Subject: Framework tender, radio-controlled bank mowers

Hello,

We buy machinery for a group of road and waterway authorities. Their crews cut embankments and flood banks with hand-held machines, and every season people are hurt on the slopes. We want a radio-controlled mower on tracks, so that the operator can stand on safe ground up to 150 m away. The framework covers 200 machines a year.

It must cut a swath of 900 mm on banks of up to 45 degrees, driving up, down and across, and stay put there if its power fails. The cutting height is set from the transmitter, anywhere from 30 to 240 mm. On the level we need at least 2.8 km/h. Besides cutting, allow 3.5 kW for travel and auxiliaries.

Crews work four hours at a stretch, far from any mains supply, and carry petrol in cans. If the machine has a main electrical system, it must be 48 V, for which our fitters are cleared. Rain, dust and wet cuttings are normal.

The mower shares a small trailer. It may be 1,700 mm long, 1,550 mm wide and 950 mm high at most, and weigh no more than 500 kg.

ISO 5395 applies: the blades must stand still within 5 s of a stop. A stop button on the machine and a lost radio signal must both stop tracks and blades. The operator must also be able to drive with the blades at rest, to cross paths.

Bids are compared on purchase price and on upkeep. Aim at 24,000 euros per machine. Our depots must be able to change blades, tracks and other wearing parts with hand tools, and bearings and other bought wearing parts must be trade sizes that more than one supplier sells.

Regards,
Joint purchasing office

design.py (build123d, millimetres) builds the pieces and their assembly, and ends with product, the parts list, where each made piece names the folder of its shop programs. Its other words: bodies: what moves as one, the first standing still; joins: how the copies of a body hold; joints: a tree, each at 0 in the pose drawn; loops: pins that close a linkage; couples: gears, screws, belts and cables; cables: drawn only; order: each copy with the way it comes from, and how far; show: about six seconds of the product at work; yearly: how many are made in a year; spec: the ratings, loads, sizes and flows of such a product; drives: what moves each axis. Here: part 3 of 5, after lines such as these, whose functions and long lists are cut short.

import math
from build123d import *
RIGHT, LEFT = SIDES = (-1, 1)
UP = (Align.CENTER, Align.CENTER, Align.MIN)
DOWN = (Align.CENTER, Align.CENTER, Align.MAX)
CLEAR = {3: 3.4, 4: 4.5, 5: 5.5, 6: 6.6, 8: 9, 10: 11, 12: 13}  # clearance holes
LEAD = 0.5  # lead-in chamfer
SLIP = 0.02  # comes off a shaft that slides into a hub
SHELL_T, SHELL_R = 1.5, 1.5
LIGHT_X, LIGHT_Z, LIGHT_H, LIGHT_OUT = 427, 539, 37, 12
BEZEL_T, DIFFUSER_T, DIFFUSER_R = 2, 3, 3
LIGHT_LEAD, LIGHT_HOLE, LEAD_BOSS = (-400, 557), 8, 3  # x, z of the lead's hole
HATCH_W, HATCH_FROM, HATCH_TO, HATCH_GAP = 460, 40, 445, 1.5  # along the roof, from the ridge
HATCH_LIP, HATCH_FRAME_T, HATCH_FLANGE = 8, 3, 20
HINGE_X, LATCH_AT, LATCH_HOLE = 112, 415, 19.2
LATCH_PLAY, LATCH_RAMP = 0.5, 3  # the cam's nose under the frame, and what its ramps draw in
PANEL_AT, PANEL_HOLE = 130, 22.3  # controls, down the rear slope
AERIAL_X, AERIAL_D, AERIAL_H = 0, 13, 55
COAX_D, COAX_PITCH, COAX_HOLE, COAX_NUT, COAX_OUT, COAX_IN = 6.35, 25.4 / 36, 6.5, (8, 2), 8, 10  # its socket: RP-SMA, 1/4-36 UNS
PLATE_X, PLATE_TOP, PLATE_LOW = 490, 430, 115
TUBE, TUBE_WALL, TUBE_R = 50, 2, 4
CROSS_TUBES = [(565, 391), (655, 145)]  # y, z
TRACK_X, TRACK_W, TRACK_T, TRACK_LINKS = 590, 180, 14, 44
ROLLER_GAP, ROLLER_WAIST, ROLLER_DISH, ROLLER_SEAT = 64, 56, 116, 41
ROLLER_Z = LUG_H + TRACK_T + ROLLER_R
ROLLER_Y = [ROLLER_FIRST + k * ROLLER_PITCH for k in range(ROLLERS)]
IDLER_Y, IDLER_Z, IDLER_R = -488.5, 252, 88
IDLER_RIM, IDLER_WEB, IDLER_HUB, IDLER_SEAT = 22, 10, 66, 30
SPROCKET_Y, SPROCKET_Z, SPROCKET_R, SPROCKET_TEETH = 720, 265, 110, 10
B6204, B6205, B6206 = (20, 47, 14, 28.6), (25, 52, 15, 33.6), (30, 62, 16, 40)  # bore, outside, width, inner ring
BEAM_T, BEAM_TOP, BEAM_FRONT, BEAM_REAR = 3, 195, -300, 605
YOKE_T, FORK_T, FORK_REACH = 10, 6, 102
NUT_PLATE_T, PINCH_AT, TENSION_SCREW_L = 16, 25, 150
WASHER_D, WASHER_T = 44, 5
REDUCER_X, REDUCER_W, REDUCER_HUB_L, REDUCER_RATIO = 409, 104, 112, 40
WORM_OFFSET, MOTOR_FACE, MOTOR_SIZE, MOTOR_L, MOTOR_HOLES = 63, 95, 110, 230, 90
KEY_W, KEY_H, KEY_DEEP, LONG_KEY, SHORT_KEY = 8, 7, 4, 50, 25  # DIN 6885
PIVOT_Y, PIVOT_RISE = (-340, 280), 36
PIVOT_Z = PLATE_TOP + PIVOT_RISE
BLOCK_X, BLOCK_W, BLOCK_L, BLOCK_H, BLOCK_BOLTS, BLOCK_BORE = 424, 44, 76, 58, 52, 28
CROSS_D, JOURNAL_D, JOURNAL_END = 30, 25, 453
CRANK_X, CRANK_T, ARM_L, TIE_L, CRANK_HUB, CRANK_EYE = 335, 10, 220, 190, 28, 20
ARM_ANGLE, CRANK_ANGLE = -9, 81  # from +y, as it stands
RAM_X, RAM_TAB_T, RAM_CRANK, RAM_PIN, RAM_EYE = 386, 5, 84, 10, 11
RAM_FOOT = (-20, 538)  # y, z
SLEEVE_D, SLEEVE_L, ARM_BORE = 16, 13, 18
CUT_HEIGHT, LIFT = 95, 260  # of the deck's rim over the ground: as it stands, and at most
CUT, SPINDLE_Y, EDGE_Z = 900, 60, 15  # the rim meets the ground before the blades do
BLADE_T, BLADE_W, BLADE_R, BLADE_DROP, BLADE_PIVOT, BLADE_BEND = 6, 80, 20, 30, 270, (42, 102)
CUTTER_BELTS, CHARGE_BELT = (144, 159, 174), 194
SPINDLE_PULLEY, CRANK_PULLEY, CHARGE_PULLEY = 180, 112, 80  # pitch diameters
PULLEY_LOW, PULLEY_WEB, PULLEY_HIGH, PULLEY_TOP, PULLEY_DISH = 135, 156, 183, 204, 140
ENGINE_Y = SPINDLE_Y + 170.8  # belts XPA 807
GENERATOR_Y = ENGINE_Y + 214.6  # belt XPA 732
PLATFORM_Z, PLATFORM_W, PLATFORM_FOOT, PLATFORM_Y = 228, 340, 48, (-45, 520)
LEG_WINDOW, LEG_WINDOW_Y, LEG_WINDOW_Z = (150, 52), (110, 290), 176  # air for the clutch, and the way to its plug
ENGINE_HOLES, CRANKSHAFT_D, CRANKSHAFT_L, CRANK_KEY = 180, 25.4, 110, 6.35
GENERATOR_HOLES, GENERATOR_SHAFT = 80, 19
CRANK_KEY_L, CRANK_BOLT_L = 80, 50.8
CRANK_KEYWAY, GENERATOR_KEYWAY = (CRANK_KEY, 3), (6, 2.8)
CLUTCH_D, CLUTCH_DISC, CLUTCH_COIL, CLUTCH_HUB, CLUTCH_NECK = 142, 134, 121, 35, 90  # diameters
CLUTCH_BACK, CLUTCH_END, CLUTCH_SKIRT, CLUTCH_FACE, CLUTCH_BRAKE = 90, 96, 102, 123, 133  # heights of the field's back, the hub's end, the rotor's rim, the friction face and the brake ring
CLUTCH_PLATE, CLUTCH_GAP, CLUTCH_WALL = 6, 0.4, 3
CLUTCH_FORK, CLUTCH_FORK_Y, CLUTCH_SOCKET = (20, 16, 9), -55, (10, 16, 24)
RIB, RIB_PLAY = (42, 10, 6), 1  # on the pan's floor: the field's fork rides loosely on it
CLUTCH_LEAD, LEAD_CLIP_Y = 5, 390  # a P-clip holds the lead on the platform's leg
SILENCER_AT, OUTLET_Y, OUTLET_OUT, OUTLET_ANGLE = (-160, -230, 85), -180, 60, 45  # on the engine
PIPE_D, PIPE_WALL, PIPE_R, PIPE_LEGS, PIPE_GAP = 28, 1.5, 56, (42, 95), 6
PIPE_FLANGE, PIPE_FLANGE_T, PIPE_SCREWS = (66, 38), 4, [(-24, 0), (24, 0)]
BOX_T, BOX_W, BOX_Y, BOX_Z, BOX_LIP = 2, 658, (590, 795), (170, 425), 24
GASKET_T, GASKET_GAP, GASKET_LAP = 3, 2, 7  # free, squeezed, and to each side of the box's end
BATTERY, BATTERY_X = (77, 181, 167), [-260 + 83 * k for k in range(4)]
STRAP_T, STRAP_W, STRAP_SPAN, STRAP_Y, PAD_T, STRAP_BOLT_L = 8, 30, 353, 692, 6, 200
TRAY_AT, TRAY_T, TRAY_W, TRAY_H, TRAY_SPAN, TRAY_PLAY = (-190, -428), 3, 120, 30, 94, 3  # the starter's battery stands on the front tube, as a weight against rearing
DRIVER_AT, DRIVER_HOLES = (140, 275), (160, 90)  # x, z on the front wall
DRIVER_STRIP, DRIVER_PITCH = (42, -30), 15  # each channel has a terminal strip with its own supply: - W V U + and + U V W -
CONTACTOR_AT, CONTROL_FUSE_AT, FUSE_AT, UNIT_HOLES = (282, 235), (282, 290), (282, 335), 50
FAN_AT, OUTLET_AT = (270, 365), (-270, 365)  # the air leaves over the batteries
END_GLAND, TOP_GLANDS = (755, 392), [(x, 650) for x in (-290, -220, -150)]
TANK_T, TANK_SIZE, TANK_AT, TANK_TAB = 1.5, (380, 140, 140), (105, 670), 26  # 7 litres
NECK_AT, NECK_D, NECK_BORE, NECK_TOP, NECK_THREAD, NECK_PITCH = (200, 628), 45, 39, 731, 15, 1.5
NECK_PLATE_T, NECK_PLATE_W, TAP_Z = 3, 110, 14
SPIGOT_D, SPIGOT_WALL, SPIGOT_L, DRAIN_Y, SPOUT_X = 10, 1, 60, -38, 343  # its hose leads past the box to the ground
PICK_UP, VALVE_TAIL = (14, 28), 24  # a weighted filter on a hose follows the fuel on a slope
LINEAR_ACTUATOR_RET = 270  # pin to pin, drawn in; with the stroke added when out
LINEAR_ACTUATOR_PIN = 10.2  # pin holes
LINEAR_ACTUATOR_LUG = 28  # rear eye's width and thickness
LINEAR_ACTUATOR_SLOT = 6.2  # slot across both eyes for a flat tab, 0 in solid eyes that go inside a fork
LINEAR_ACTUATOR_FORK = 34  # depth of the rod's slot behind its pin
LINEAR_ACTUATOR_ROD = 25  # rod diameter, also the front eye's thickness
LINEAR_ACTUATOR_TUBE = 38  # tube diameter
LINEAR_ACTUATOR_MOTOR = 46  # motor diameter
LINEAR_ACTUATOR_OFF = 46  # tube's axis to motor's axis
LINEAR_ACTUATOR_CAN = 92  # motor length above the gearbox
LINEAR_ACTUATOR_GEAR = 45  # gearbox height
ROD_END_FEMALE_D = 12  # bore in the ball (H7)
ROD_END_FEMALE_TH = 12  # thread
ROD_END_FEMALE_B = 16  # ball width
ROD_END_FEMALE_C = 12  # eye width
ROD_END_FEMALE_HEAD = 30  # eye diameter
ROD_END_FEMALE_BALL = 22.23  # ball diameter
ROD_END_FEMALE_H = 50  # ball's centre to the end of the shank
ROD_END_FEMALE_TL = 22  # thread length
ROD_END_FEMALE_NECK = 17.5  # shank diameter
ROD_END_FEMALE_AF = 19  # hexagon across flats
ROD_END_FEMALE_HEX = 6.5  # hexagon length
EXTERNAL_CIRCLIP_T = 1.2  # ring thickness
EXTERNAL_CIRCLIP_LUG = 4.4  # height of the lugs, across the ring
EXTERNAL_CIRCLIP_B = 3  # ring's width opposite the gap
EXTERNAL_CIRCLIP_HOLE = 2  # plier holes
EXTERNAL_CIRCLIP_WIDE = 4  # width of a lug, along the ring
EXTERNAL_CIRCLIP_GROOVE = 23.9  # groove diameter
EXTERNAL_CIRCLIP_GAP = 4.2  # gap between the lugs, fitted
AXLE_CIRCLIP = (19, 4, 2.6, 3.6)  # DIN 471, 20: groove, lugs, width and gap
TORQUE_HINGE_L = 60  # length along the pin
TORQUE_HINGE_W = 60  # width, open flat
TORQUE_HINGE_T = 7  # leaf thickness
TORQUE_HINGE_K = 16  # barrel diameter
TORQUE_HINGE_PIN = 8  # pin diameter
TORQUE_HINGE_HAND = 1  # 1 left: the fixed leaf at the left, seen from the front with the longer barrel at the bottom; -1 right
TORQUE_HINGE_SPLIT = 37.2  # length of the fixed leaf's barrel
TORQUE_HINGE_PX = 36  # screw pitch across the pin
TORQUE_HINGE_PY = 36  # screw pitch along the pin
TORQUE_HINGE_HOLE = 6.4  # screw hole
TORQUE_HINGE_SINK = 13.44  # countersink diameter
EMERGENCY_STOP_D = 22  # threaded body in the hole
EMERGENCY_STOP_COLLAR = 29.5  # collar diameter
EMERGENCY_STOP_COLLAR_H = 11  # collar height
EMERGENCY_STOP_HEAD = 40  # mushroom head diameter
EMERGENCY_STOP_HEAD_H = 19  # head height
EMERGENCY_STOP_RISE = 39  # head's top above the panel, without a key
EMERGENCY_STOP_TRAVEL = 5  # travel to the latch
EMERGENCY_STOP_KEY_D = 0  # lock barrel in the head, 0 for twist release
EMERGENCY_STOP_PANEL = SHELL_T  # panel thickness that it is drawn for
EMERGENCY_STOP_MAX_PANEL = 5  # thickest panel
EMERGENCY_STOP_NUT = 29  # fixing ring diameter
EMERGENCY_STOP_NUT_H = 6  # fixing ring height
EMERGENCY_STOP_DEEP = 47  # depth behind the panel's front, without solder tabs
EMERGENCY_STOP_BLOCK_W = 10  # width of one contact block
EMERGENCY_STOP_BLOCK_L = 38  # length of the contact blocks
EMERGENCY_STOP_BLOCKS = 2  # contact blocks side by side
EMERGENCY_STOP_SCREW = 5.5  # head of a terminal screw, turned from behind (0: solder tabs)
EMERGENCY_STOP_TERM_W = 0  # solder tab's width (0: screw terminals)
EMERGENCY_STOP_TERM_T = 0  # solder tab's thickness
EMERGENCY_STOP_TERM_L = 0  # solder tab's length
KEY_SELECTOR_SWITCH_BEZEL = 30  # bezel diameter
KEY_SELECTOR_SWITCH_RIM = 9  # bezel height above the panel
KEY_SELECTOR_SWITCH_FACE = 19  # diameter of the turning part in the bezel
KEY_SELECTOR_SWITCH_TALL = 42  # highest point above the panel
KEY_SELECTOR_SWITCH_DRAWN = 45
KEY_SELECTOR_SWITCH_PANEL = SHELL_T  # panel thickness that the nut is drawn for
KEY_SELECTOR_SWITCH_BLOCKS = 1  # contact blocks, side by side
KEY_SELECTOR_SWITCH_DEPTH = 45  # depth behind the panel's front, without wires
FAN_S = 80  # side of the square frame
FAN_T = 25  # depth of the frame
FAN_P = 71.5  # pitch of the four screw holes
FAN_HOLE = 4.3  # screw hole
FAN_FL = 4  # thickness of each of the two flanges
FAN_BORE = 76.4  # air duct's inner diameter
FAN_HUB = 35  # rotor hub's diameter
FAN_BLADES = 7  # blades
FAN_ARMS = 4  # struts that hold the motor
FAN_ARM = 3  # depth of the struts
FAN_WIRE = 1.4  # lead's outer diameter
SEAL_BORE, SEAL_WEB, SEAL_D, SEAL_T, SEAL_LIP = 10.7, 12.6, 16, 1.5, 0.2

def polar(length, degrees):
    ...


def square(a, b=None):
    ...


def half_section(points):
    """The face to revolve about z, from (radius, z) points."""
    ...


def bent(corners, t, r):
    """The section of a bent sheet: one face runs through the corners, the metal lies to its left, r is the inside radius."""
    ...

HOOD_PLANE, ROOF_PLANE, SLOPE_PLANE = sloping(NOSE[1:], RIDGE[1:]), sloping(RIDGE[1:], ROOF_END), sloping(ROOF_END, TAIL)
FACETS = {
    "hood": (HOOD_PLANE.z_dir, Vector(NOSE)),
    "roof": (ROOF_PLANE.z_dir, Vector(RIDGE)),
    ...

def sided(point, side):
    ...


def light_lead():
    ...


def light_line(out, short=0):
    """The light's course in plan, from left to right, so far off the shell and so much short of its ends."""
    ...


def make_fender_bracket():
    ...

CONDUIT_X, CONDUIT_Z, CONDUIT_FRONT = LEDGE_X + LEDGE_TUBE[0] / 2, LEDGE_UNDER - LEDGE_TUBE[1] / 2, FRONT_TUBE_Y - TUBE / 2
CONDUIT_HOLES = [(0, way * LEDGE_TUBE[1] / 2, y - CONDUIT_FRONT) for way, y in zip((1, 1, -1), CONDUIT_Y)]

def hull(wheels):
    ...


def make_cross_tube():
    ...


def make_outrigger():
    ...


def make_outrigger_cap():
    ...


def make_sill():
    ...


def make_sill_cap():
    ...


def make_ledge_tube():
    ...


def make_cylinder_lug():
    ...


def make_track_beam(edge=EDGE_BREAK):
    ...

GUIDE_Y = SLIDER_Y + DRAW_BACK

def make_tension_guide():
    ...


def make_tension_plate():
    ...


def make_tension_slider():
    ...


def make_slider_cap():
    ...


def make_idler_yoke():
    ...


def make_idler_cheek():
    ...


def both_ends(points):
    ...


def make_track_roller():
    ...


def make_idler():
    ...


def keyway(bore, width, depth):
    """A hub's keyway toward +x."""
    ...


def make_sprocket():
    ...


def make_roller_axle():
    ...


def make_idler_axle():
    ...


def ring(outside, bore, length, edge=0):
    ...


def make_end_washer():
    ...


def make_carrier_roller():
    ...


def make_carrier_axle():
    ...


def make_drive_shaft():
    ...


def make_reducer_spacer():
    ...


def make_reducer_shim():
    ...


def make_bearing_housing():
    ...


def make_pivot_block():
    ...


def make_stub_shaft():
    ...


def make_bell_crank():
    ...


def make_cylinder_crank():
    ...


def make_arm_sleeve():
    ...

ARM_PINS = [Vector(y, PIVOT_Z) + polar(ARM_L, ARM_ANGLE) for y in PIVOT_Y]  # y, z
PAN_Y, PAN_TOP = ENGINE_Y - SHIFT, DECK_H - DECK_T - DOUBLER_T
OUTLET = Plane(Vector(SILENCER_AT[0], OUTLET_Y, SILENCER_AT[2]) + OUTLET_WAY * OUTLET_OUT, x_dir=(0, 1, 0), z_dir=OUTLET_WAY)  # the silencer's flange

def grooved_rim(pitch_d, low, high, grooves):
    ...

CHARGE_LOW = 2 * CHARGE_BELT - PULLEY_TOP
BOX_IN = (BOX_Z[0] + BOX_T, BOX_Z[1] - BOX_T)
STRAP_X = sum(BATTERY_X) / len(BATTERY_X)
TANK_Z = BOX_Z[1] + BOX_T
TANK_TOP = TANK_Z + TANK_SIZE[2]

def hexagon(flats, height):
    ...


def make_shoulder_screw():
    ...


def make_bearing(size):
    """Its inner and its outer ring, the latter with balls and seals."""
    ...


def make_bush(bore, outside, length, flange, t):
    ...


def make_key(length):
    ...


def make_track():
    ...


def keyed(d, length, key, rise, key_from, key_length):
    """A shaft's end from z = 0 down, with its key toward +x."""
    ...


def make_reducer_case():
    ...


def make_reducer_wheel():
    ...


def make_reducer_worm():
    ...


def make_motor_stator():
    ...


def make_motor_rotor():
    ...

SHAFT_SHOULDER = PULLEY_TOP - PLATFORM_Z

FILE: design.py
def make_engine_shroud():
    with BuildPart() as shroud:
        for z, r, nose in ((175, 165, 90), (245, 165, 90), (290, 135, 55)):
            with BuildSketch(Plane.XY.offset(z)):
                add(hull([(0, 0, r), (0, -205, nose)]))
        loft(ruled=True)
        with Locations((0, 0, 290)):
            Cylinder(112, 12, align=UP)
        with BuildSketch(Plane.XY.offset(302)):
            Circle(100)
            Circle(30, mode=Mode.SUBTRACT)
            with PolarLocations(0, 6):
                Rectangle(200, 6, rotation=15, mode=Mode.SUBTRACT)
        extrude(amount=-20, mode=Mode.SUBTRACT)  # fan grille
        with BuildSketch(Plane.XY.offset(175)):
            with Locations((165, -200)):
                RectangleRounded(95, 180, 25)
        extrude(amount=85)  # air cleaner
    return shroud.part


def make_engine_silencer():
    with BuildPart() as silencer:
        with Locations(Location(SILENCER_AT, (90, 0, 0))):
            Cylinder(55, 190)
        fillet(silencer.edges().filter_by(GeomType.CIRCLE), 12)
        with Locations(Location((-75, SILENCER_AT[1], 100), (0, 90, 0))):
            Cylinder(17, 60, align=DOWN)
        with BuildSketch(OUTLET):
            SlotOverall(*PIPE_FLANGE)
        extrude(amount=-20)
        with Locations(OUTLET):
            Cylinder(PIPE_D / 2 - PIPE_WALL, 30, align=DOWN, mode=Mode.SUBTRACT)
            with Locations(*PIPE_SCREWS):
                Cylinder(6 / 2, 12, align=DOWN, mode=Mode.SUBTRACT)  # M6
    return silencer.part


def make_crankshaft():
    length = CRANKSHAFT_L + SHAFT_SHOULDER
    with BuildPart() as shaft:
        with Locations((0, 0, SHAFT_SHOULDER)):
            add(keyed(CRANKSHAFT_D - SLIP, length, CRANK_KEY, 2.8, 3, CRANK_KEY_L))
            Cylinder(17.5, 164 - SHAFT_SHOULDER, align=UP)
        with Locations((0, 0, 60.1)):
            Cylinder(70, 79.8, align=UP)
        with Locations((0, 0, SHAFT_SHOULDER - length)):
            Cylinder(11.11 / 2, 30, align=UP, mode=Mode.SUBTRACT)  # 7/16-20 UNF
    return shaft.part


# The blade clutch, at the deck's heights; its bearings, coil and leaf springs stay undrawn
def make_clutch_rotor():
    bore, hub, disc, web = CRANKSHAFT_D / 2, CLUTCH_HUB / 2, CLUTCH_DISC / 2, CLUTCH_FACE - CLUTCH_PLATE
    with BuildPart() as rotor:
        revolve(half_section([(bore, CLUTCH_END), (hub, CLUTCH_END), (hub, web), (disc - CLUTCH_PLATE, web), (disc - CLUTCH_PLATE, CLUTCH_SKIRT), (disc, CLUTCH_SKIRT), (disc, CLUTCH_FACE),
                              (hub, CLUTCH_FACE), (hub, CHARGE_LOW), (bore + LEAD, CHARGE_LOW), (bore, CHARGE_LOW - LEAD)]))
        extrude(keyway(CRANKSHAFT_D, *CRANK_KEYWAY), CHARGE_LOW, mode=Mode.SUBTRACT)
    return rotor.part


def make_clutch_pulley():
    """With its armature: the coil pulls it onto the rotor, and without current its springs press it on the brake ring."""
    bore, disc, neck, back = CLUTCH_HUB / 2 + 0.05, CLUTCH_DISC / 2, CLUTCH_NECK / 2, CLUTCH_FACE + CLUTCH_PLATE
    with BuildPart() as part:
        revolve(half_section([(bore, CLUTCH_FACE), (disc, CLUTCH_FACE), (disc, back), (neck, back), (neck, PULLEY_LOW), *grooved_rim(CRANK_PULLEY, PULLEY_LOW, PULLEY_HIGH, CUTTER_BELTS), (bore, PULLEY_HIGH)]))
    return part.part


CLUTCH_PLUG = (-(CLUTCH_D + CLUTCH_SOCKET[0]) / 2, 0, CLUTCH_BRAKE)


def make_clutch_field():
    bore, recess, coil, r, lip = CLUTCH_HUB / 2 + 0.05, WASHER_D / 2 + 2, CLUTCH_COIL / 2, CLUTCH_D / 2, CLUTCH_NECK / 2 + 10
    brake, pole, floor = CLUTCH_FACE + CLUTCH_PLATE + CLUTCH_GAP, CLUTCH_FACE - CLUTCH_PLATE - CLUTCH_GAP, CLUTCH_SKIRT - 1
    with BuildPart() as field:
        revolve(half_section([(recess, CLUTCH_BACK), (r - 5, CLUTCH_BACK), (r, CLUTCH_BACK + 5), (r, CLUTCH_BRAKE), (lip, CLUTCH_BRAKE), (lip, brake), (r - CLUTCH_WALL, brake), (r - CLUTCH_WALL, floor),
                              (coil, floor), (coil, pole), (bore, pole), (bore, CLUTCH_END + 1), (recess, CLUTCH_END + 1)]))
        with Locations((0, 0, CLUTCH_FACE - CLUTCH_PLATE)):
            with PolarLocations(r, 4, 45):
                Box(2 * CLUTCH_WALL + 1.8, 22, 20, mode=Mode.SUBTRACT)  # windows for air and a feeler gauge
        with Locations((0, CLUTCH_FORK_Y, CLUTCH_BACK)):
            Box(*CLUTCH_FORK, align=DOWN)
            Box(RIB[2] + 2 * RIB_PLAY, *CLUTCH_FORK[1:], align=DOWN, mode=Mode.SUBTRACT)
        with Locations(CLUTCH_PLUG):
            Box(CLUTCH_SOCKET[0] + 2, *CLUTCH_SOCKET[1:], align=DOWN)  # sealed two-pole socket
    return field.part


# P-clip for the clutch's lead
P_CLIP_D = 5  # diameter of the cable, pipe or hose that it holds
P_CLIP_W = 12  # width of the steel band
P_CLIP_T = 0.8  # thickness of the band
P_CLIP_LINER = 1.5  # thickness of the rubber under the band
P_CLIP_BEND = 1.5  # inner radius of the upper leg's bend
P_CLIP_HOLE = 5.3  # screw hole
P_CLIP_HX = 11.5  # from the bundle's axis to the screw
P_CLIP_END = 17.5  # from the bundle's axis to the legs' end
P_CLIP_RUN = 3.62  # straight rubber on the lower leg
P_CLIP_ARC = 272  # how far the rubber goes round the loop
P_CLIP_WIDE = 14.4  # width over the rubber


def make_p_clip_band():
    r, b = P_CLIP_D / 2 + P_CLIP_LINER + P_CLIP_T / 2, P_CLIP_BEND + P_CLIP_T / 2  # to the middle of the band: the loop, the upper leg's bend
    zl, zu = r + P_CLIP_T / 2, 1.5 * P_CLIP_T + 0.2
    fall = math.asin((zl - zu - b) / (r + b))
    xb = (r + b) * math.cos(fall)
    deg = math.degrees(fall)
    with BuildPart() as band:
        with BuildLine(Plane.XZ) as path:
            Line((P_CLIP_END, P_CLIP_T / 2), (0, P_CLIP_T / 2))
            CenterArc((0, zl), r, -90, -270 - deg)
            CenterArc((xb, zu + b), b, 180 - deg, 90 + deg)
            Line((xb, zu), (P_CLIP_END, zu))
        with BuildSketch(Plane(origin=(P_CLIP_END, 0, P_CLIP_T / 2), x_dir=(0, 1, 0), z_dir=(-1, 0, 0))):
            Rectangle(P_CLIP_W, P_CLIP_T)
        sweep(path=path.line)
        with Locations((P_CLIP_HX, 0)):
            Cylinder(P_CLIP_HOLE / 2, 10, mode=Mode.SUBTRACT)
        fillet(band.edges().filter_by(Axis.Z).group_by(Axis.X)[-1], 0.4 * P_CLIP_W)  # the legs' rounded ends
    return band.part


def make_p_clip_liner():
    r = P_CLIP_D / 2 + P_CLIP_LINER  # the band's inside
    zl = r + P_CLIP_T
    with BuildPart() as liner:
        with BuildSketch(Plane.YZ) as channel:  # a channel that grips the band's edges
            with Locations((0, (P_CLIP_T + P_CLIP_LINER - 0.8) / 2)):
                Rectangle(P_CLIP_WIDE, P_CLIP_T + P_CLIP_LINER + 0.8)
            with Locations((0, P_CLIP_T / 2)):
                Rectangle(P_CLIP_W + 0.1, P_CLIP_T + 0.1, mode=Mode.SUBTRACT)
            with Locations((0, -0.5)):
                Rectangle(P_CLIP_W - 4, 1.2, mode=Mode.SUBTRACT)
        extrude(amount=P_CLIP_RUN)
        revolve(channel.sketch, axis=Axis((0, 0, zl), (0, 1, 0)), revolution_arc=P_CLIP_ARC)
        split(bisect_by=Plane.XY)  # the screw presses the lips flat on the face below
    return liner.part


def make_generator_stator():
    with BuildPart() as stator:
        with BuildSketch():
            Circle(70)
            with PolarLocations(70, 24):
                Rectangle(8, 7, mode=Mode.SUBTRACT)
        extrude(amount=125)
        with Locations((0, 0, 125)):
            Cylinder(55, 25, align=UP)  # rectifier and regulator
        with Locations(*square(GENERATOR_HOLES)):
            Cylinder(8 / 2, 20, align=UP, mode=Mode.SUBTRACT)
        Cylinder(12.55, 30, align=UP, mode=Mode.SUBTRACT)
        with Locations((0, 0, 25)):
            Cylinder(40.5, 85, align=UP, mode=Mode.SUBTRACT)
    return stator.part


def make_generator_rotor():
    length = PULLEY_TOP - CHARGE_LOW - 1
    with BuildPart() as rotor:
        with Locations((0, 0, SHAFT_SHOULDER)):
            add(keyed(GENERATOR_SHAFT, length, 6, 2.5, 1, 17))
            Cylinder(12.5, 34 - SHAFT_SHOULDER, align=UP)
        with Locations((0, 0, 25.1)):
            Cylinder(40, 84.8, align=UP)
        with Locations((0, 0, SHAFT_SHOULDER - length)):
            Cylinder(8 / 2, 20, align=UP, mode=Mode.SUBTRACT)
    return rotor.part


POLE, POLE_X, POLE_Y = 12, 24, 76


def make_battery():
    with BuildPart() as battery:
        with BuildSketch():
            RectangleRounded(*BATTERY[:2], 4)
        extrude(amount=BATTERY[2])
        with Locations(*[(k * POLE_X, POLE_Y, BATTERY[2]) for k in SIDES]):
            Box(POLE, POLE, POLE, align=UP)  # poles, plus toward +x
        with Locations(*[(k * POLE_X, POLE_Y, BATTERY[2] + POLE) for k in SIDES]):
            Cylinder(5 / 2, 10, align=DOWN, mode=Mode.SUBTRACT)  # M5
    return battery.part


POLE_TAB, POLE_STUD = 2, (0, -36, 20)


def make_pole_block():
    """A fuse or sensor that is bolted on a battery's pole."""
    with BuildPart() as block:
        with BuildSketch():
            with Locations((0, POLE_STUD[1] / 2)):
                SlotCenterToCenter(-POLE_STUD[1], 16, rotation=90)
            Circle(CLEAR[5] / 2, mode=Mode.SUBTRACT)
        extrude(amount=POLE_TAB)
        with Locations(POLE_STUD[:2]):
            Box(22, 32, 12, align=UP)
            Cylinder(4, POLE_STUD[2] + 6, align=UP)
    return block.part


def unit(size, holes):
    """A boxed unit on z = 0, with M5 holes in its back."""
    with BuildPart() as part:
        with BuildSketch():
            RectangleRounded(*size[:2], 3)
        extrude(amount=size[2])
        with Locations(*holes):
            Cylinder(5 / 2, 10, align=UP, mode=Mode.SUBTRACT)
    return part.part


TWO_HOLES = [(k * UNIT_HOLES / 2, 0) for k in SIDES]


def make_motor_driver():
    with BuildPart() as driver:
        add(unit((190, 120, 62), square(*DRIVER_HOLES)))
        with Locations(*[(s * DRIVER_STRIP[0], DRIVER_STRIP[1], 62) for s in SIDES]):
            Box(78, 20, 14, align=UP)  # supply and three phases
            with Locations((0, 0, 14)):
                with GridLocations(DRIVER_PITCH, 1, 5, 1):
                    Box(11, 20, 12, mode=Mode.SUBTRACT)
        for x, width in ((-65, 25), (0, 47), (65, 25)):
            with Locations((x, 25, 62)):
                Box(width, 11, 6, align=UP)  # encoder, control and encoder sockets
    return driver.part


def make_contactor():
    with BuildPart() as contactor:
        add(unit((70, 56, 14), TWO_HOLES))
        with Locations((0, 0, 14)):
            Cylinder(26, 48, align=UP)
        with Locations((-13, 0, 62), (13, 0, 62)):
            Cylinder(4, 14, align=UP)
    return contactor.part


def make_fuse_holder():
    with BuildPart() as holder:
        add(unit((76, 32, 28), TWO_HOLES))
        with Locations((-25, 0, 28), (25, 0, 28)):
            Cylinder(4, 12, align=UP)
    return holder.part


def make_converter():
    with BuildPart() as converter:
        add(unit((74, 74, 32), TWO_HOLES))
        with Locations((0, 0, 32)):
            with GridLocations(9, 1, 7, 1):
                Box(5, 74, 12, mode=Mode.SUBTRACT)
    return converter.part


def make_receiver():
    with BuildPart() as receiver:
        Box(47, 26, 15, align=UP)
        with Locations((18, 0, 15)):
            Box(8, 20, 12, mode=Mode.SUBTRACT)  # pins of the channels
    return receiver.part


def make_coax_socket():
    """It comes through the panel from behind, and seals on its hexagon."""
    with BuildPart() as socket:
        with Locations((0, 0, -SHELL_T)):
            Cylinder(COAX_D / 2, SHELL_T + COAX_OUT, align=UP)
            chamfer(socket.edges().group_by(Axis.Z)[-1], LEAD)
            Cylinder(2, COAX_IN - SHELL_T, align=DOWN)  # crimped on the lead
        with Locations((0, 0, -SHELL_T - 3)):
            add(hexagon(11, 3))
    return socket.part


def make_aerial():
    with BuildPart() as aerial:
        Cylinder(AERIAL_D / 2, AERIAL_H - COAX_NUT[1], align=UP)
        chamfer(aerial.edges().group_by(Axis.Z)[-1], 1)
        Cylinder(COAX_D / 2, COAX_OUT, align=UP, mode=Mode.SUBTRACT)
    return aerial.part


def panel_part(d, depth, head, height):
    """A part that sits on a panel at z = 0, with its threaded barrel through it."""
    with BuildPart() as part:
        Cylinder(head / 2, height, align=UP)
        chamfer(part.edges().group_by(Axis.Z)[-1], 1)
        Cylinder(d / 2, depth, align=DOWN)
    return part.part


def make_latch_barrel():
    with BuildPart() as barrel:
        add(panel_part(19, 14, 28, 4))
        Hole(5.05)
    return barrel.part


def make_latch_knob():
    with BuildPart() as knob:
        with Locations((0, 0, 4.1)):
            Cylinder(9, 4, align=UP)
            Cylinder(5, 18.2, align=DOWN)
        with BuildSketch(Plane.XZ):
            with Locations((0, 12)):
                RectangleRounded(36, 13, 5)
        extrude(amount=2.5, both=True)
        with Locations((0, 0, -16.5)):
            Box(7, 7, 3, align=UP)
            Cylinder(5 / 2, 12, align=UP, mode=Mode.SUBTRACT)
    return knob.part


def make_latch_cam():
    top = -SHELL_T - HATCH_FRAME_T - LATCH_PLAY
    with BuildPart() as cam:
        with Locations((0, 13.5, -14.1)):
            Box(18, 45, 2.5, align=DOWN)
        with BuildSketch(Plane.XY.offset(top - LATCH_RAMP)):
            with Locations((0, 29)):
                Rectangle(18, 14)
        extrude(amount=-7)
        for z, y, size in ((top - LATCH_RAMP, 29, (18, 14)), (top, 25.5, (4, 5))):  # ramps of 22 degrees, toward its tip and both sides
            with BuildSketch(Plane.XY.offset(z)):
                with Locations((0, y)):
                    Rectangle(*size)
        loft()
        Box(7.05, 7.05, 40, mode=Mode.SUBTRACT)
    return cam.part


def make_led_strip():
    with BuildPart() as strip:
        extrude(bent(light_line(0.1, LIGHT_OUT), LIGHT_OUT - DIFFUSER_T - 1, 1), LIGHT_H - 6, dir=(0, 0, 1))
        with Locations(Plane(light_lead() - Vector(0, 0, LIGHT_Z + 3), z_dir=sided(FACETS["cheek"][0], RIGHT))):
            Cylinder(LIGHT_HOLE / 2 - 0.2, 2 * LEAD_BOSS)  # it guards the lead in the shell's hole
    return strip.part


def make_light_plug():
    with BuildPart() as plug:
        Box(19, 11, 46)
        with Locations((0, 0, 4)):
            Box(24, 14, 24)
        with Locations((13, 0, 6)):
            Box(3, 6, 18)  # its catch
        Hole(2.5)
    return plug.part


PLUG_WAYS = (-8, 0, 8)


def make_panel_plug():
    with BuildPart() as plug:
        Box(26, 14, 46)
        with Locations((0, 0, 4)):
            Box(31, 18, 24)
        with Locations((0, 10, 6)):
            Box(6, 3, 18)  # its catch
        with Locations(*[(x, 0) for x in PLUG_WAYS]):
            Hole(2.5)
    return plug.part


def make_seal_lip():
    r, web = SEAL_BORE / 2, SEAL_WEB / 2
    with BuildPart() as lip:
        revolve(Pos(0, 0, SEAL_T / 2) * half_section(both_ends([(r, 0.3), (r + 0.3, SEAL_T / 2 + SEAL_LIP), (web, SEAL_T / 2)])))
    return lip.part


def make_filler_cap():
    with BuildPart() as cap:
        with BuildSketch(Plane.XY.offset(-NECK_THREAD + 3)):
            Circle(31)
            with PolarLocations(33, 12):
                Circle(5, mode=Mode.SUBTRACT)
        extrude(amount=NECK_THREAD + 5)
        Cylinder(NECK_D / 2, NECK_THREAD, align=DOWN, mode=Mode.SUBTRACT)
    return cap.part


def make_fuel_valve():
    with BuildPart() as valve:
        add(hexagon(19, 24))
        Cylinder(10 / 2, 10, align=DOWN)
        with Locations(Location((0, 0, 13), (-90, 0, 0))):
            Cylinder(11, 42, align=UP)  # coil
        with Locations(Location((0, 0, 13), (0, 90, 0))):
            Cylinder(3.5, 28, align=UP)  # hose tail
        Cylinder(2.5, VALVE_TAIL, align=DOWN)  # for the hose in the tank
    return valve.part


def make_pick_up():
    with BuildPart() as weight:
        Cylinder(PICK_UP[0] / 2, PICK_UP[1], align=DOWN)
        chamfer(weight.edges().filter_by(GeomType.CIRCLE), 2)
    return weight.part


def make_linear_actuator_housing():
    low = LINEAR_ACTUATOR_LUG / 2 + 4  # gearbox's underside
    top = LINEAR_ACTUATOR_RET - LINEAR_ACTUATOR_ROD / 2 - LINEAR_ACTUATOR_PIN / 2 - 4
    with BuildPart() as housing:
        with BuildSketch(Plane.XY.offset(low)):
            with Locations((-LINEAR_ACTUATOR_OFF / 2, 0)):
                SlotCenterToCenter(LINEAR_ACTUATOR_OFF, LINEAR_ACTUATOR_MOTOR + 6)
        extrude(amount=LINEAR_ACTUATOR_GEAR)
        fillet(housing.edges().group_by(Axis.Z)[0] + housing.edges().group_by(Axis.Z)[-1], 2.5)
        with BuildSketch(Plane.XY.offset(low + LINEAR_ACTUATOR_GEAR * 0.6)):
            with Locations((-LINEAR_ACTUATOR_OFF / 2, 0)):
                SlotCenterToCenter(LINEAR_ACTUATOR_OFF, LINEAR_ACTUATOR_MOTOR + 7)
                SlotCenterToCenter(LINEAR_ACTUATOR_OFF, LINEAR_ACTUATOR_MOTOR + 5, mode=Mode.SUBTRACT)
        extrude(amount=0.6, mode=Mode.SUBTRACT)  # gearbox joint
        with Locations((0, 0, low / 2 + 1)):
            Box(LINEAR_ACTUATOR_LUG, LINEAR_ACTUATOR_LUG, low + 2)
        with Locations(Location((0, 0, 0), (90, 0, 0))):
            Cylinder(LINEAR_ACTUATOR_LUG / 2, LINEAR_ACTUATOR_LUG)
            Cylinder(LINEAR_ACTUATOR_PIN / 2, 2 * LINEAR_ACTUATOR_LUG, mode=Mode.SUBTRACT)
        if LINEAR_ACTUATOR_SLOT:
            with Locations((0, 0, -2)):
                Box(2 * LINEAR_ACTUATOR_LUG, LINEAR_ACTUATOR_SLOT, LINEAR_ACTUATOR_LUG, mode=Mode.SUBTRACT)
        with Locations((-LINEAR_ACTUATOR_OFF * 0.9, 0, low - 5)):
            Cylinder(5, 12)  # cable gland
        with Locations((0, 0, (low + LINEAR_ACTUATOR_GEAR + top) / 2)):
            Cylinder(LINEAR_ACTUATOR_TUBE / 2, top - low - LINEAR_ACTUATOR_GEAR)
        with Locations((0, 0, top - 7)):
            Cylinder(LINEAR_ACTUATOR_TUBE / 2 + 1.5, 14)  # end cap with the wiper
        with Locations((0, 0, low + LINEAR_ACTUATOR_GEAR - 2)):
            Cylinder(LINEAR_ACTUATOR_ROD / 2 + 0.15, LINEAR_ACTUATOR_RET, align=(Align.CENTER, Align.CENTER, Align.MIN), mode=Mode.SUBTRACT)
    return housing.part


def make_linear_actuator_motor():
    with BuildPart() as motor:
        with Locations((-LINEAR_ACTUATOR_OFF, 0, LINEAR_ACTUATOR_LUG / 2 + 4 + LINEAR_ACTUATOR_GEAR)):
            Cylinder(LINEAR_ACTUATOR_MOTOR / 2 - 2, LINEAR_ACTUATOR_CAN, align=(Align.CENTER, Align.CENTER, Align.MIN))
            fillet(motor.edges().group_by(Axis.Z)[-1], 3)
    return motor.part


def make_linear_actuator_rod():
    with BuildPart() as rod:
        with Locations((0, 0, LINEAR_ACTUATOR_RET + LINEAR_ACTUATOR_ROD / 2)):
            Cylinder(LINEAR_ACTUATOR_ROD / 2, LINEAR_ACTUATOR_RET + LINEAR_ACTUATOR_ROD / 2 - LINEAR_ACTUATOR_LUG / 2 - 4 - LINEAR_ACTUATOR_GEAR, align=(Align.CENTER, Align.CENTER, Align.MAX))
        chamfer(rod.edges().group_by(Axis.Z)[-1], 2)
        with Locations(Location((0, 0, LINEAR_ACTUATOR_RET), (90, 0, 0))):
            Cylinder(LINEAR_ACTUATOR_PIN / 2, 2 * LINEAR_ACTUATOR_ROD, mode=Mode.SUBTRACT)
        if LINEAR_ACTUATOR_SLOT:
            with Locations((0, 0, LINEAR_ACTUATOR_RET)):
                Box(2 * LINEAR_ACTUATOR_ROD, LINEAR_ACTUATOR_SLOT, 2 * LINEAR_ACTUATOR_FORK, mode=Mode.SUBTRACT)
    return rod.part


def make_rod_end_female_body():
    with BuildPart() as body:
        with Locations(Location((0, 0, 0), (90, 0, 0))):
            Cylinder(ROD_END_FEMALE_HEAD / 2, ROD_END_FEMALE_C)
        fillet(body.edges().filter_by(GeomType.CIRCLE), ROD_END_FEMALE_C * 0.15)
        with Locations((0, 0, -ROD_END_FEMALE_H)):
            Cylinder(ROD_END_FEMALE_NECK / 2, ROD_END_FEMALE_H - ROD_END_FEMALE_BALL / 4 - ROD_END_FEMALE_HEAD / 4, align=(Align.CENTER, Align.CENTER, Align.MIN))
        with BuildSketch(Plane.XY.offset(-ROD_END_FEMALE_H)):
            RegularPolygon(ROD_END_FEMALE_AF / 2, 6, major_radius=False)
        extrude(amount=ROD_END_FEMALE_HEX)
        with Locations((0, 0, -ROD_END_FEMALE_H)):
            Cylinder(ROD_END_FEMALE_TH / 2, ROD_END_FEMALE_TL, align=(Align.CENTER, Align.CENTER, Align.MIN), mode=Mode.SUBTRACT)  # tapped
        with Locations(Location((0, ROD_END_FEMALE_C / 2, 0), (90, 0, 0)), Location((0, -ROD_END_FEMALE_C / 2, 0), (90, 0, 0))):
            Cylinder(ROD_END_FEMALE_BALL * 0.35 + ROD_END_FEMALE_HEAD * 0.15, ROD_END_FEMALE_C * 0.1, mode=Mode.SUBTRACT)  # the race lies a little below the eye's faces
        Sphere(ROD_END_FEMALE_BALL / 2 + 0.03, mode=Mode.SUBTRACT)
    return body.part


def make_rod_end_female_ball():
    with BuildPart() as ball:
        Sphere(ROD_END_FEMALE_BALL / 2)
        Box(ROD_END_FEMALE_BALL, ROD_END_FEMALE_B, ROD_END_FEMALE_BALL, mode=Mode.INTERSECT)
        with Locations(Location((0, 0, 0), (90, 0, 0))):
            Cylinder(ROD_END_FEMALE_D / 2, ROD_END_FEMALE_B, mode=Mode.SUBTRACT)
    return ball.part


def make_external_circlip_ring(groove, lug, width, gap):
    inner = groove / 2  # it sits on the groove's floor
    across = gap / 2 + EXTERNAL_CIRCLIP_WIDE / 2  # from the middle to a plier hole
    with BuildPart() as ring:
        with BuildSketch() as flat:
            with Locations((0, 0.2 * width)):
                Circle(inner + 0.8 * width)  # off centre: the ring thins towards its lugs
            with Locations((-across, -0.6 * inner), (across, -0.6 * inner)):
                Rectangle(EXTERNAL_CIRCLIP_WIDE, inner + lug, align=(Align.CENTER, Align.MAX))
            Circle(inner + lug, mode=Mode.INTERSECT)
            Circle(inner, mode=Mode.SUBTRACT)
            Rectangle(gap, inner + 2 * lug, align=(Align.CENTER, Align.MAX), mode=Mode.SUBTRACT)
            fillet(flat.vertices(), 0.15 * width)
            down = math.sqrt((inner + lug - EXTERNAL_CIRCLIP_HOLE) ** 2 - across**2)
            with Locations((-across, -down), (across, -down)):
                Circle(EXTERNAL_CIRCLIP_HOLE / 2, mode=Mode.SUBTRACT)  # for the pliers
        extrude(amount=EXTERNAL_CIRCLIP_T)
    return ring.part


def torque_hinge_helper(side, low, high):
    """A leaf whose barrel reaches from low to high along the pin."""
    inner = TORQUE_HINGE_K / 2 + 0.3
    with BuildPart() as leaf:
        with Locations((side * (TORQUE_HINGE_W / 2 + inner) / 2, 0, TORQUE_HINGE_T / 2)):
            Box(TORQUE_HINGE_W / 2 - inner, TORQUE_HINGE_L, TORQUE_HINGE_T)
        fillet(leaf.edges().filter_by(Axis.Z).sort_by(lambda e: side * e.center().X)[-2:], 3)
        chamfer(leaf.faces().sort_by(Axis.Z)[-1].edges().sort_by(lambda e: side * e.center().X)[1:], 0.6)
        with Locations((side * (inner + 0.1) / 2, (low + high) / 2, TORQUE_HINGE_T / 2)):
            Box(inner + 0.1, high - low, TORQUE_HINGE_T)
        with Locations(Location((0, (low + high) / 2, TORQUE_HINGE_K / 2), (90, 0, 0))):
            Cylinder(TORQUE_HINGE_K / 2, high - low)
            Cylinder(TORQUE_HINGE_PIN / 2 + 0.02, high - low, mode=Mode.SUBTRACT)
        with Locations((side * TORQUE_HINGE_PX / 2, -TORQUE_HINGE_PY / 2, TORQUE_HINGE_T), (side * TORQUE_HINGE_PX / 2, TORQUE_HINGE_PY / 2, TORQUE_HINGE_T)):
            CounterSinkHole(TORQUE_HINGE_HOLE / 2, TORQUE_HINGE_SINK / 2, counter_sink_angle=90)
    return leaf.part


def make_torque_hinge_fixed_leaf():
    return torque_hinge_helper(-TORQUE_HINGE_HAND, -TORQUE_HINGE_L / 2, TORQUE_HINGE_SPLIT - TORQUE_HINGE_L / 2)


def make_torque_hinge_moving_leaf():
    return torque_hinge_helper(TORQUE_HINGE_HAND, TORQUE_HINGE_SPLIT - TORQUE_HINGE_L / 2 + 0.2, TORQUE_HINGE_L / 2)


def make_torque_hinge_pin():
    with BuildPart() as pin:
        with Locations(Location((0, 0, TORQUE_HINGE_K / 2), (90, 0, 0))):
            Cylinder(TORQUE_HINGE_PIN / 2, TORQUE_HINGE_L - 1)  # held in the fixed leaf; the moving one rubs on it
        with Locations(Location((0, TORQUE_HINGE_L / 2 - 0.5, TORQUE_HINGE_K / 2), (-90, 0, 0))):
            Cylinder(2.5, 10, align=UP)
            with Locations((0, 0, 0.7)):
                add(hexagon(10, 6))  # the nut that sets the friction
    return pin.part


def make_emergency_stop_body():
    with BuildPart() as body:
        Cylinder(EMERGENCY_STOP_COLLAR / 2, EMERGENCY_STOP_COLLAR_H, align=(Align.CENTER, Align.CENTER, Align.MIN))
        fillet(body.edges().group_by(Axis.Z)[-1], 1.2)
        Cylinder(EMERGENCY_STOP_D / 2, EMERGENCY_STOP_MAX_PANEL + EMERGENCY_STOP_NUT_H + 2, rotation=(180, 0, 0), align=(Align.CENTER, Align.CENTER, Align.MIN))
        with Locations((0, 0, EMERGENCY_STOP_COLLAR_H)):
            Cylinder(0.41 * EMERGENCY_STOP_D + 0.15, 2 * EMERGENCY_STOP_TRAVEL + 2, mode=Mode.SUBTRACT)  # the head's stem slides here
    return body.part


def make_emergency_stop_head():
    with BuildPart() as head:
        with Locations((0, 0, EMERGENCY_STOP_RISE - EMERGENCY_STOP_HEAD_H / 2)):
            Cylinder(EMERGENCY_STOP_HEAD / 2, EMERGENCY_STOP_HEAD_H)
        fillet(head.edges().group_by(Axis.Z)[-1], 0.5 * EMERGENCY_STOP_HEAD_H)
        fillet(head.edges().group_by(Axis.Z)[0], 1.5)
        with Locations((0, 0, EMERGENCY_STOP_COLLAR_H - 0.8)):
            Cylinder(0.41 * EMERGENCY_STOP_D, EMERGENCY_STOP_RISE - EMERGENCY_STOP_COLLAR_H - 2, align=(Align.CENTER, Align.CENTER, Align.MIN))
        if EMERGENCY_STOP_KEY_D:
            with Locations((0, 0, EMERGENCY_STOP_RISE - 1)):
                Cylinder(EMERGENCY_STOP_KEY_D / 2, 5, align=(Align.CENTER, Align.CENTER, Align.MIN))
            with Locations((0, 0, EMERGENCY_STOP_RISE + 4)):
                Box(2, 0.55 * EMERGENCY_STOP_KEY_D, 6, mode=Mode.SUBTRACT)  # keyway
        else:
            with BuildSketch(Plane.XY.offset(EMERGENCY_STOP_RISE)):  # arrows that show the way to turn
                for a in (0, 120, 240):
                    SlotArc(CenterArc((0, 0), 0.19 * EMERGENCY_STOP_HEAD, a, 60), 0.035 * EMERGENCY_STOP_HEAD)
                    with Locations(Location((0.19 * EMERGENCY_STOP_HEAD * math.cos(math.radians(a)), 0.19 * EMERGENCY_STOP_HEAD * math.sin(math.radians(a)), 0), (0, 0, a + 30))):
                        RegularPolygon(0.07 * EMERGENCY_STOP_HEAD, 3)
            extrude(amount=-0.7, mode=Mode.SUBTRACT)
    return head.part


def make_emergency_stop_nut():
    with BuildPart() as nut:
        with Locations((0, 0, -EMERGENCY_STOP_PANEL - EMERGENCY_STOP_NUT_H / 2)):
            Cylinder(EMERGENCY_STOP_NUT / 2, EMERGENCY_STOP_NUT_H)
            with PolarLocations(EMERGENCY_STOP_NUT / 2, 12):
                Cylinder(0.05 * EMERGENCY_STOP_NUT, EMERGENCY_STOP_NUT_H, mode=Mode.SUBTRACT)
            Cylinder(EMERGENCY_STOP_D / 2, EMERGENCY_STOP_NUT_H, mode=Mode.SUBTRACT)
    return nut.part

def make_emergency_stop_contacts():
    top = -EMERGENCY_STOP_MAX_PANEL - EMERGENCY_STOP_NUT_H - 2
    with BuildPart() as contacts:
        with Locations((0, 0, top - 3)):
            Box(EMERGENCY_STOP_COLLAR, EMERGENCY_STOP_COLLAR, 6)  # coupling on the body's end
        fillet(contacts.edges().filter_by(Axis.Z), 2)
        with Locations((0, 0, (top - 6 - EMERGENCY_STOP_DEEP) / 2)):
            with GridLocations(EMERGENCY_STOP_BLOCK_W, 0, EMERGENCY_STOP_BLOCKS, 1):
                Box(EMERGENCY_STOP_BLOCK_W - 0.3, EMERGENCY_STOP_BLOCK_L, EMERGENCY_STOP_DEEP + top - 6)
        if EMERGENCY_STOP_SCREW:
            with GridLocations(EMERGENCY_STOP_BLOCK_W, EMERGENCY_STOP_BLOCK_L, EMERGENCY_STOP_BLOCKS, 2):
                with Locations((0, 0, 8 - EMERGENCY_STOP_DEEP)):
                    Box(4.5, 12, 4.5, mode=Mode.SUBTRACT)  # the wire goes in at the block's end
            with GridLocations(EMERGENCY_STOP_BLOCK_W, EMERGENCY_STOP_BLOCK_L - 10, EMERGENCY_STOP_BLOCKS, 2):
                with Locations((0, 0, -EMERGENCY_STOP_DEEP)):
                    Cylinder(EMERGENCY_STOP_SCREW / 2 + 0.5, 6, mode=Mode.SUBTRACT)
                with Locations((0, 0, 2.2 - EMERGENCY_STOP_DEEP)):
                    Cylinder(EMERGENCY_STOP_SCREW / 2, 2.4)  # terminal screw, sunk
                with Locations((0, 0, 1 - EMERGENCY_STOP_DEEP)):
                    Box(EMERGENCY_STOP_SCREW, 1, 1.6, mode=Mode.SUBTRACT)
        else:
            with Locations((0, 0, -EMERGENCY_STOP_DEEP - EMERGENCY_STOP_TERM_L / 2)):
                with GridLocations(EMERGENCY_STOP_BLOCK_W, EMERGENCY_STOP_BLOCK_L - 1.6 * EMERGENCY_STOP_TERM_W, EMERGENCY_STOP_BLOCKS, 2):
                    Box(EMERGENCY_STOP_TERM_W, EMERGENCY_STOP_TERM_T, EMERGENCY_STOP_TERM_L)
    return contacts.part


def make_key_selector_switch_head():
    with BuildPart() as head:
        with Locations((0, 0, KEY_SELECTOR_SWITCH_RIM / 2)):
            Cylinder(KEY_SELECTOR_SWITCH_BEZEL / 2, KEY_SELECTOR_SWITCH_RIM)
        chamfer(head.edges().group_by(Axis.Z)[-1], 1.5)
        with Locations((0, 0, -8)):
            Cylinder(11, 16)  # M22 barrel through the panel
        with Locations((0, 11.5, -0.4 * KEY_SELECTOR_SWITCH_PANEL)):
            Box(3, 2.4, 0.8 * KEY_SELECTOR_SWITCH_PANEL)  # lug that sits in the hole's notch
        with Locations((0, 0, KEY_SELECTOR_SWITCH_RIM / 2 + 1)):
            Cylinder(KEY_SELECTOR_SWITCH_FACE / 2 + 0.15, KEY_SELECTOR_SWITCH_RIM - 2, mode=Mode.SUBTRACT)  # pocket for the turning part
        with Locations((0, 0, -9)):
            Cylinder(8, 14, mode=Mode.SUBTRACT)
    return head.part


def make_key_selector_switch_nut():
    with BuildPart() as nut:
        with Locations((0, 0, -KEY_SELECTOR_SWITCH_PANEL - 2.5)):
            Cylinder(14.3, 5)
            Cylinder(11, 5, mode=Mode.SUBTRACT)
            with PolarLocations(14.6, 12):
                Cylinder(1.2, 5, mode=Mode.SUBTRACT)  # grips for the ring spanner
    return nut.part


def make_key_selector_switch_lock():
    with BuildPart() as lock:
        with Locations((0, 0, KEY_SELECTOR_SWITCH_RIM / 2 + 1.75)):
            Cylinder(KEY_SELECTOR_SWITCH_FACE / 2, KEY_SELECTOR_SWITCH_RIM - 0.5)
        chamfer(lock.edges().group_by(Axis.Z)[-1], 0.6)
        with Locations((0, 0, (KEY_SELECTOR_SWITCH_RIM + KEY_SELECTOR_SWITCH_TALL) / 2 - 6)):
            Box(2, 8, KEY_SELECTOR_SWITCH_TALL - KEY_SELECTOR_SWITCH_RIM - 12)  # the key's blade
        with BuildSketch(Plane.YZ):
            with Locations((0, KEY_SELECTOR_SWITCH_TALL - 10)):
                RectangleRounded(24, 20, 7)
            with Locations((0, KEY_SELECTOR_SWITCH_TALL - 5)):
                Circle(2.5, mode=Mode.SUBTRACT)  # for a key ring
        extrude(amount=1, both=True)
    return lock.part.rotate(Axis.Z, KEY_SELECTOR_SWITCH_DRAWN)


def make_key_selector_switch_contacts():
    deep = KEY_SELECTOR_SWITCH_DEPTH - 20
    with BuildPart() as block:
        with Locations((0, 0, -16)):
            Box(30, 34, 8)  # carrier, screwed on the barrel
        with Locations((0, 0, -14)):
            Cylinder(11, 4, mode=Mode.SUBTRACT)
        with Locations((0, 0, -20 - deep / 2)):
            with GridLocations(20, 1, KEY_SELECTOR_SWITCH_BLOCKS, 1):
                Box(9.8, 40, deep)
        with Locations((0, 0, -KEY_SELECTOR_SWITCH_DEPTH)):
            with GridLocations(20, 30, KEY_SELECTOR_SWITCH_BLOCKS, 2):
                Cylinder(3.3, 8, mode=Mode.SUBTRACT)
        with Locations((0, 0, -KEY_SELECTOR_SWITCH_DEPTH + 3)):
            with GridLocations(20, 30, KEY_SELECTOR_SWITCH_BLOCKS, 2):
                Cylinder(2.9, 2)  # terminal screws
                with Locations((0, 0, -1)):
                    Box(5, 0.8, 1.2, mode=Mode.SUBTRACT)
        with Locations((0, 0, -KEY_SELECTOR_SWITCH_DEPTH + 8)):
            with GridLocations(20, 40, KEY_SELECTOR_SWITCH_BLOCKS, 2):
                Box(5, 8, 4, mode=Mode.SUBTRACT)  # wire entries
    return block.part


def make_fan_frame():
    with BuildPart() as frame:
        with BuildSketch(Plane.XY, Plane.XY.offset(FAN_T - FAN_FL)):
            RectangleRounded(FAN_S, FAN_S, (FAN_S - FAN_P) * 0.42)
        extrude(amount=FAN_FL)
        with Locations((0, 0, FAN_T / 2)):
            Cylinder(FAN_S / 2 - 0.2, FAN_T)
            Cylinder(FAN_BORE / 2, FAN_T, mode=Mode.SUBTRACT)
        with Locations((0, 0, FAN_ARM / 2)):
            Cylinder(FAN_HUB / 2, FAN_ARM)  # motor's base, with the circuit board inside
        with Locations(*square(FAN_P)):
            Cylinder(FAN_HOLE - 0.2, FAN_T, align=UP)  # corner posts take the screws' load
        reach = (FAN_BORE + 1 - FAN_HUB) / 2 + 1
        for k in range(FAN_ARMS):
            with Locations(Location((0, 0, 0), (0, 0, 360 / FAN_ARMS * k - 90)) * Location((FAN_HUB / 2 - 1 + reach / 2, 0, FAN_ARM / 2))):
                Box(reach, 2 * FAN_WIRE + 1.4, FAN_ARM)
        with Locations(*[(x, y, FAN_T / 2) for x in (-FAN_P / 2, FAN_P / 2) for y in (-FAN_P / 2, FAN_P / 2)]):
            Cylinder(FAN_HOLE / 2, FAN_T, mode=Mode.SUBTRACT)
        with Locations((0, -FAN_HUB / 2 + 1 - FAN_S / 2, FAN_WIRE / 2)):
            Box(2 * FAN_WIRE + 0.1, FAN_S, FAN_WIRE + 0.1, mode=Mode.SUBTRACT)  # the leads' channel, out through the flange
    return frame.part


def make_fan_rotor():
    low, high = FAN_ARM + 0.4, FAN_T - 0.5
    tall, tip = high - low - 0.8, FAN_BORE / 2 - 0.012 * FAN_S - 0.1
    with BuildPart() as blade:
        for r, lean in ((FAN_HUB / 2 - 0.6, 48), (tip + 2, 28)):
            c, s = math.cos(math.radians(lean)), math.sin(math.radians(lean))
            half = tall / s / 2 * 0.94
            with BuildSketch(Plane((r, 0, (low + high) / 2), (0, c, s), (1, 0, 0))):
                with BuildLine():
                    ThreePointArc((-half, 0), (0, half * 0.14 + 0.5 + FAN_S / 150), (half, 0))
                    ThreePointArc((half, 0), (0, half * 0.14), (-half, 0))
                make_face()
        loft()
        with Locations((0, 0, (low + high) / 2)):
            Cylinder(tip, high - low, mode=Mode.INTERSECT)
    with BuildPart() as rotor:
        with Locations((0, 0, (low + high) / 2)):
            Cylinder(FAN_HUB / 2, high - low)
        fillet(rotor.edges().group_by(Axis.Z)[-1], FAN_HUB * 0.04)
        for k in range(FAN_BLADES):
            add(blade.part.rotate(Axis.Z, 360 / FAN_BLADES * k))
    return rotor.part


# Places
def outward(side, x, y, z):
    """On one side, so far from the middle, with its z pointing outward and its x to the rear."""
    return Plane(origin=(side * x, y, z), x_dir=(0, 1, 0), z_dir=(side, 0, 0)).location


def inward(side, x, y, z):
    return outward(-side, -x, y, z)


def upright(side, middle, t, y=0, z=0):
    """A plate drawn in y and z, with its middle so far to one side."""
    return outward(LEFT, side * middle - t / 2, y, z)


def facing(way, x, y, z):
    """With its z to the nose (-1) or the tail (1), and its y up."""
    return Plane(origin=(x, y, z), x_dir=(-way, 0, 0), z_dir=(0, way, 0)).location


def on_roof(x, along, z=0):
    return ROOF_PLANE.location * Pos(x, along, z)


def on_panel(x, z=0):
    return SLOPE_PLANE.location * Pos(x, PANEL_AT, z)


FLIP = Rot(180, 0, 0)
DECK, SPINDLE = Pos(0, 0, CUT_HEIGHT), Pos(0, SPINDLE_Y, CUT_HEIGHT)
ENGINE, GENERATOR = (Pos(0, y, CUT_HEIGHT + PLATFORM_Z) for y in (ENGINE_Y, GENERATOR_Y))
CRANK, PAN = DECK * Pos(0, ENGINE_Y, 0), DECK * Pos(0, PAN_Y, 0)
LEAD_CLIP = DECK * Plane(origin=(-PLATFORM_W / 2, LEAD_CLIP_Y, LEG_WINDOW_Z), x_dir=(0, 0, 1), z_dir=(-1, 0, 0)).location
ROLLER_PLACES = [outward(s, TRACK_X, y, ROLLER_Z) for s in SIDES for y in ROLLER_Y]
IDLER_PLACES = [outward(s, TRACK_X, IDLER_Y, IDLER_Z) for s in SIDES]
WHEEL_ENDS = [(place * turn, at, wall) for places, at, wall in ((ROLLER_PLACES, ROLLER_SEAT, BEAM_T), (IDLER_PLACES, IDLER_SEAT, FORK_T)) for place in places for turn in (Location(), FLIP)]
DRIVES = [outward(s, 0, SPROCKET_Y, SPROCKET_Z) for s in SIDES]
MOTORS = [Pos(s * REDUCER_X, SPROCKET_Y - WORM_OFFSET, SPROCKET_Z + MOTOR_FACE) for s in SIDES]
CORNERS = [(s, y) for y in PIVOT_Y for s in SIDES]  # front right, front left, rear right, rear left
ARM_EYES = [(s, pin.X, pin.Y) for pin in ARM_PINS for s in SIDES]
TIE_EYES = [(s, y + polar(TIE_L, CRANK_ANGLE).X, PIVOT_Z + polar(TIE_L, CRANK_ANGLE).Y) for s, y in CORNERS]
TIE_X, TIE_ROD_L = CRANK_X + CRANK_T / 2 + 2.5 + ROD_END_FEMALE_B / 2, 560
ROD_ENDS = [Plane(origin=(s * TIE_X, y, z), x_dir=(0, 0, 1), z_dir=(0, way, 0)).location for (s, y, z), way in zip(TIE_EYES, (-1, -1, 1, 1))]
RAM_TIP = Vector(PIVOT_Y[0], PIVOT_Z) + polar(RAM_CRANK, CRANK_ANGLE)
RAM_LINE = Vector(0, RAM_TIP.X - RAM_FOOT[0], RAM_TIP.Y - RAM_FOOT[1])
RAMS = [Plane(origin=(s * RAM_X, *RAM_FOOT), x_dir=Vector(1, 0, 0).cross(RAM_LINE), z_dir=RAM_LINE).location for s in SIDES]
RAM_EYES = [(s, *at) for at in (RAM_FOOT, (RAM_TIP.X, RAM_TIP.Y)) for s in SIDES]
BLADES = [SPINDLE * Rot(0, 0, turn) * Pos(BLADE_PIVOT, 0, 0) for turn in (0, 180)]
HINGES = [on_roof(s * HINGE_X, HATCH_FROM) * Rot(0, 0, 90) for s in SIDES]
WALL_Y, COVER_Y = BOX_Y[0] + BOX_T, BOX_Y[1] + GASKET_GAP
in_cover = lambda at, z=0: facing(-1, at[0], COVER_Y - z, at[1])
on_wall = lambda at: facing(1, at[0], WALL_Y, at[1])
FAN = in_cover(FAN_AT)
LOUVRES = [facing(1, x, COVER_Y + BOX_T, z) for x, z in (FAN_AT, OUTLET_AT)]
GLANDS = [Pos(x, y, BOX_Z[1]) for x, y in TOP_GLANDS] + [outward(s, BOX_W / 2 + BOX_T, *END_GLAND) for s in SIDES]
TRAY = Location((*TRAY_AT, PLATE_TOP + TUBE), (0, 0, 90))
PACK = Pos(STRAP_X, STRAP_Y, BOX_IN[0])
BATTERIES = [Pos(x, STRAP_Y, BOX_IN[0]) for x in BATTERY_X] + [TRAY * Pos(0, 0, TRAY_T)]
CHARGE_SENSOR = BATTERIES[0] * Pos(-POLE_X, POLE_Y, BATTERY[2] + POLE)
STARTER_FUSE = BATTERIES[-1] * Location((POLE_X, POLE_Y, BATTERY[2] + POLE), (0, 0, 90))
SPIGOTS = [Pos(NECK_AT[0], NECK_AT[1] + DRAIN_Y, TANK_TOP - SPIGOT_L), Pos(SPOUT_X, CROSS_TUBES[1][0] - (TUBE + SPIGOT_D) / 2, CROSS_TUBES[1][1] - SPIGOT_L / 2)]
FILTER = facing(1, NECK_AT[0], NECK_AT[1] + PICK_UP[1] / 2, TANK_Z + PICK_UP[0] / 2)
TAIL_PIPE = ENGINE * OUTLET.location
PINCH_Y = GUIDE_Y + PINCH_AT
FUEL_TAP = facing(-1, TANK_AT[0], TANK_AT[1] - TANK_SIZE[1] / 2, TANK_Z + TAP_Z)
PLUG = Location((-369, -520, 353), (0, -48, 0))
PANEL_PLUG = Pos(*TOP_GLANDS[0], 535)
WELD_NUT = {8: (14, 6.5), 10: (17, 8)}  # DIN 929
FUEL_VALVE = FUEL_TAP * Pos(0, 0, WELD_NUT[10][1] + SEAL_T)
CONDUITS = [facing(1, s * CONDUIT_X, CONDUIT_FRONT, CONDUIT_Z) for s in SIDES]
CONDUIT_MOUTHS = [place * Location(at, (math.copysign(90, -at[1]), 0, 0)) for place in CONDUITS for at in CONDUIT_HOLES][:-1]  # the light is on the right alone

if __name__ == "__main__":
    cross_tube, ledge_tube, sill, lug, beam = make_cross_tube(), make_ledge_tube(), make_sill(), make_cylinder_lug(), make_track_beam()
    outrigger, outrigger_cap, sill_cap, fender_bracket, slider_cap = make_outrigger(), make_outrigger_cap(), make_sill_cap(), make_fender_bracket(), make_slider_cap()
    guide, nut_plate, slider, yoke, cheek = make_tension_guide(), make_tension_plate(), make_tension_slider(), make_idler_yoke(), make_idler_cheek()
    track, roller, idler, sprocket, carrier = make_track(), make_track_roller(), make_idler(), make_sprocket(), make_carrier_roller()
    roller_axle, idler_axle, carrier_axle, axle_clip, washer = make_roller_axle(), make_idler_axle(), make_carrier_axle(), make_external_circlip_ring(*AXLE_CIRCLIP), make_end_washer()
    wheel_bearing, drive_bearing, spindle_bearing = make_bearing(B6204), make_bearing(B6205), make_bearing(B6206)
    case, wheel, worm, stator, rotor = make_reducer_case(), make_reducer_wheel(), make_reducer_worm(), make_motor_stator(), make_motor_rotor()
    drive_shaft, reducer_spacer, housing, long_key, short_key = make_drive_shaft(), make_reducer_spacer(), make_bearing_housing(), make_key(LONG_KEY), make_key(SHORT_KEY)
    block, stub, bell_crank, ram_crank, sleeve = make_pivot_block(), make_stub_shaft(), make_bell_crank(), make_cylinder_crank(), make_arm_sleeve()
    pivot_bush, arm_bush = make_bush(JOURNAL_D, BLOCK_BORE, 16.5, 35, 1.5), make_bush(SLEEVE_D, ARM_BORE, 12, 24, 1)
    circlip = make_external_circlip_ring(EXTERNAL_CIRCLIP_GROOVE, EXTERNAL_CIRCLIP_LUG, EXTERNAL_CIRCLIP_B, EXTERNAL_CIRCLIP_GAP)
    ram, ram_motor, ram_rod, ram_pin = make_linear_actuator_housing(), make_linear_actuator_motor(), make_linear_actuator_rod(), make_shoulder_screw()
    rod_end, rod_ball, tie_rod = make_rod_end_female_body(), make_rod_end_female_ball(), Cylinder(12 / 2, TIE_ROD_L, align=DOWN)
    tie_washer, arm_washer, platform_washer, shim = ring(24, 13, 2.5), ring(20, 10.5, 2), ring(30, 10.5, 2.5), make_reducer_shim()
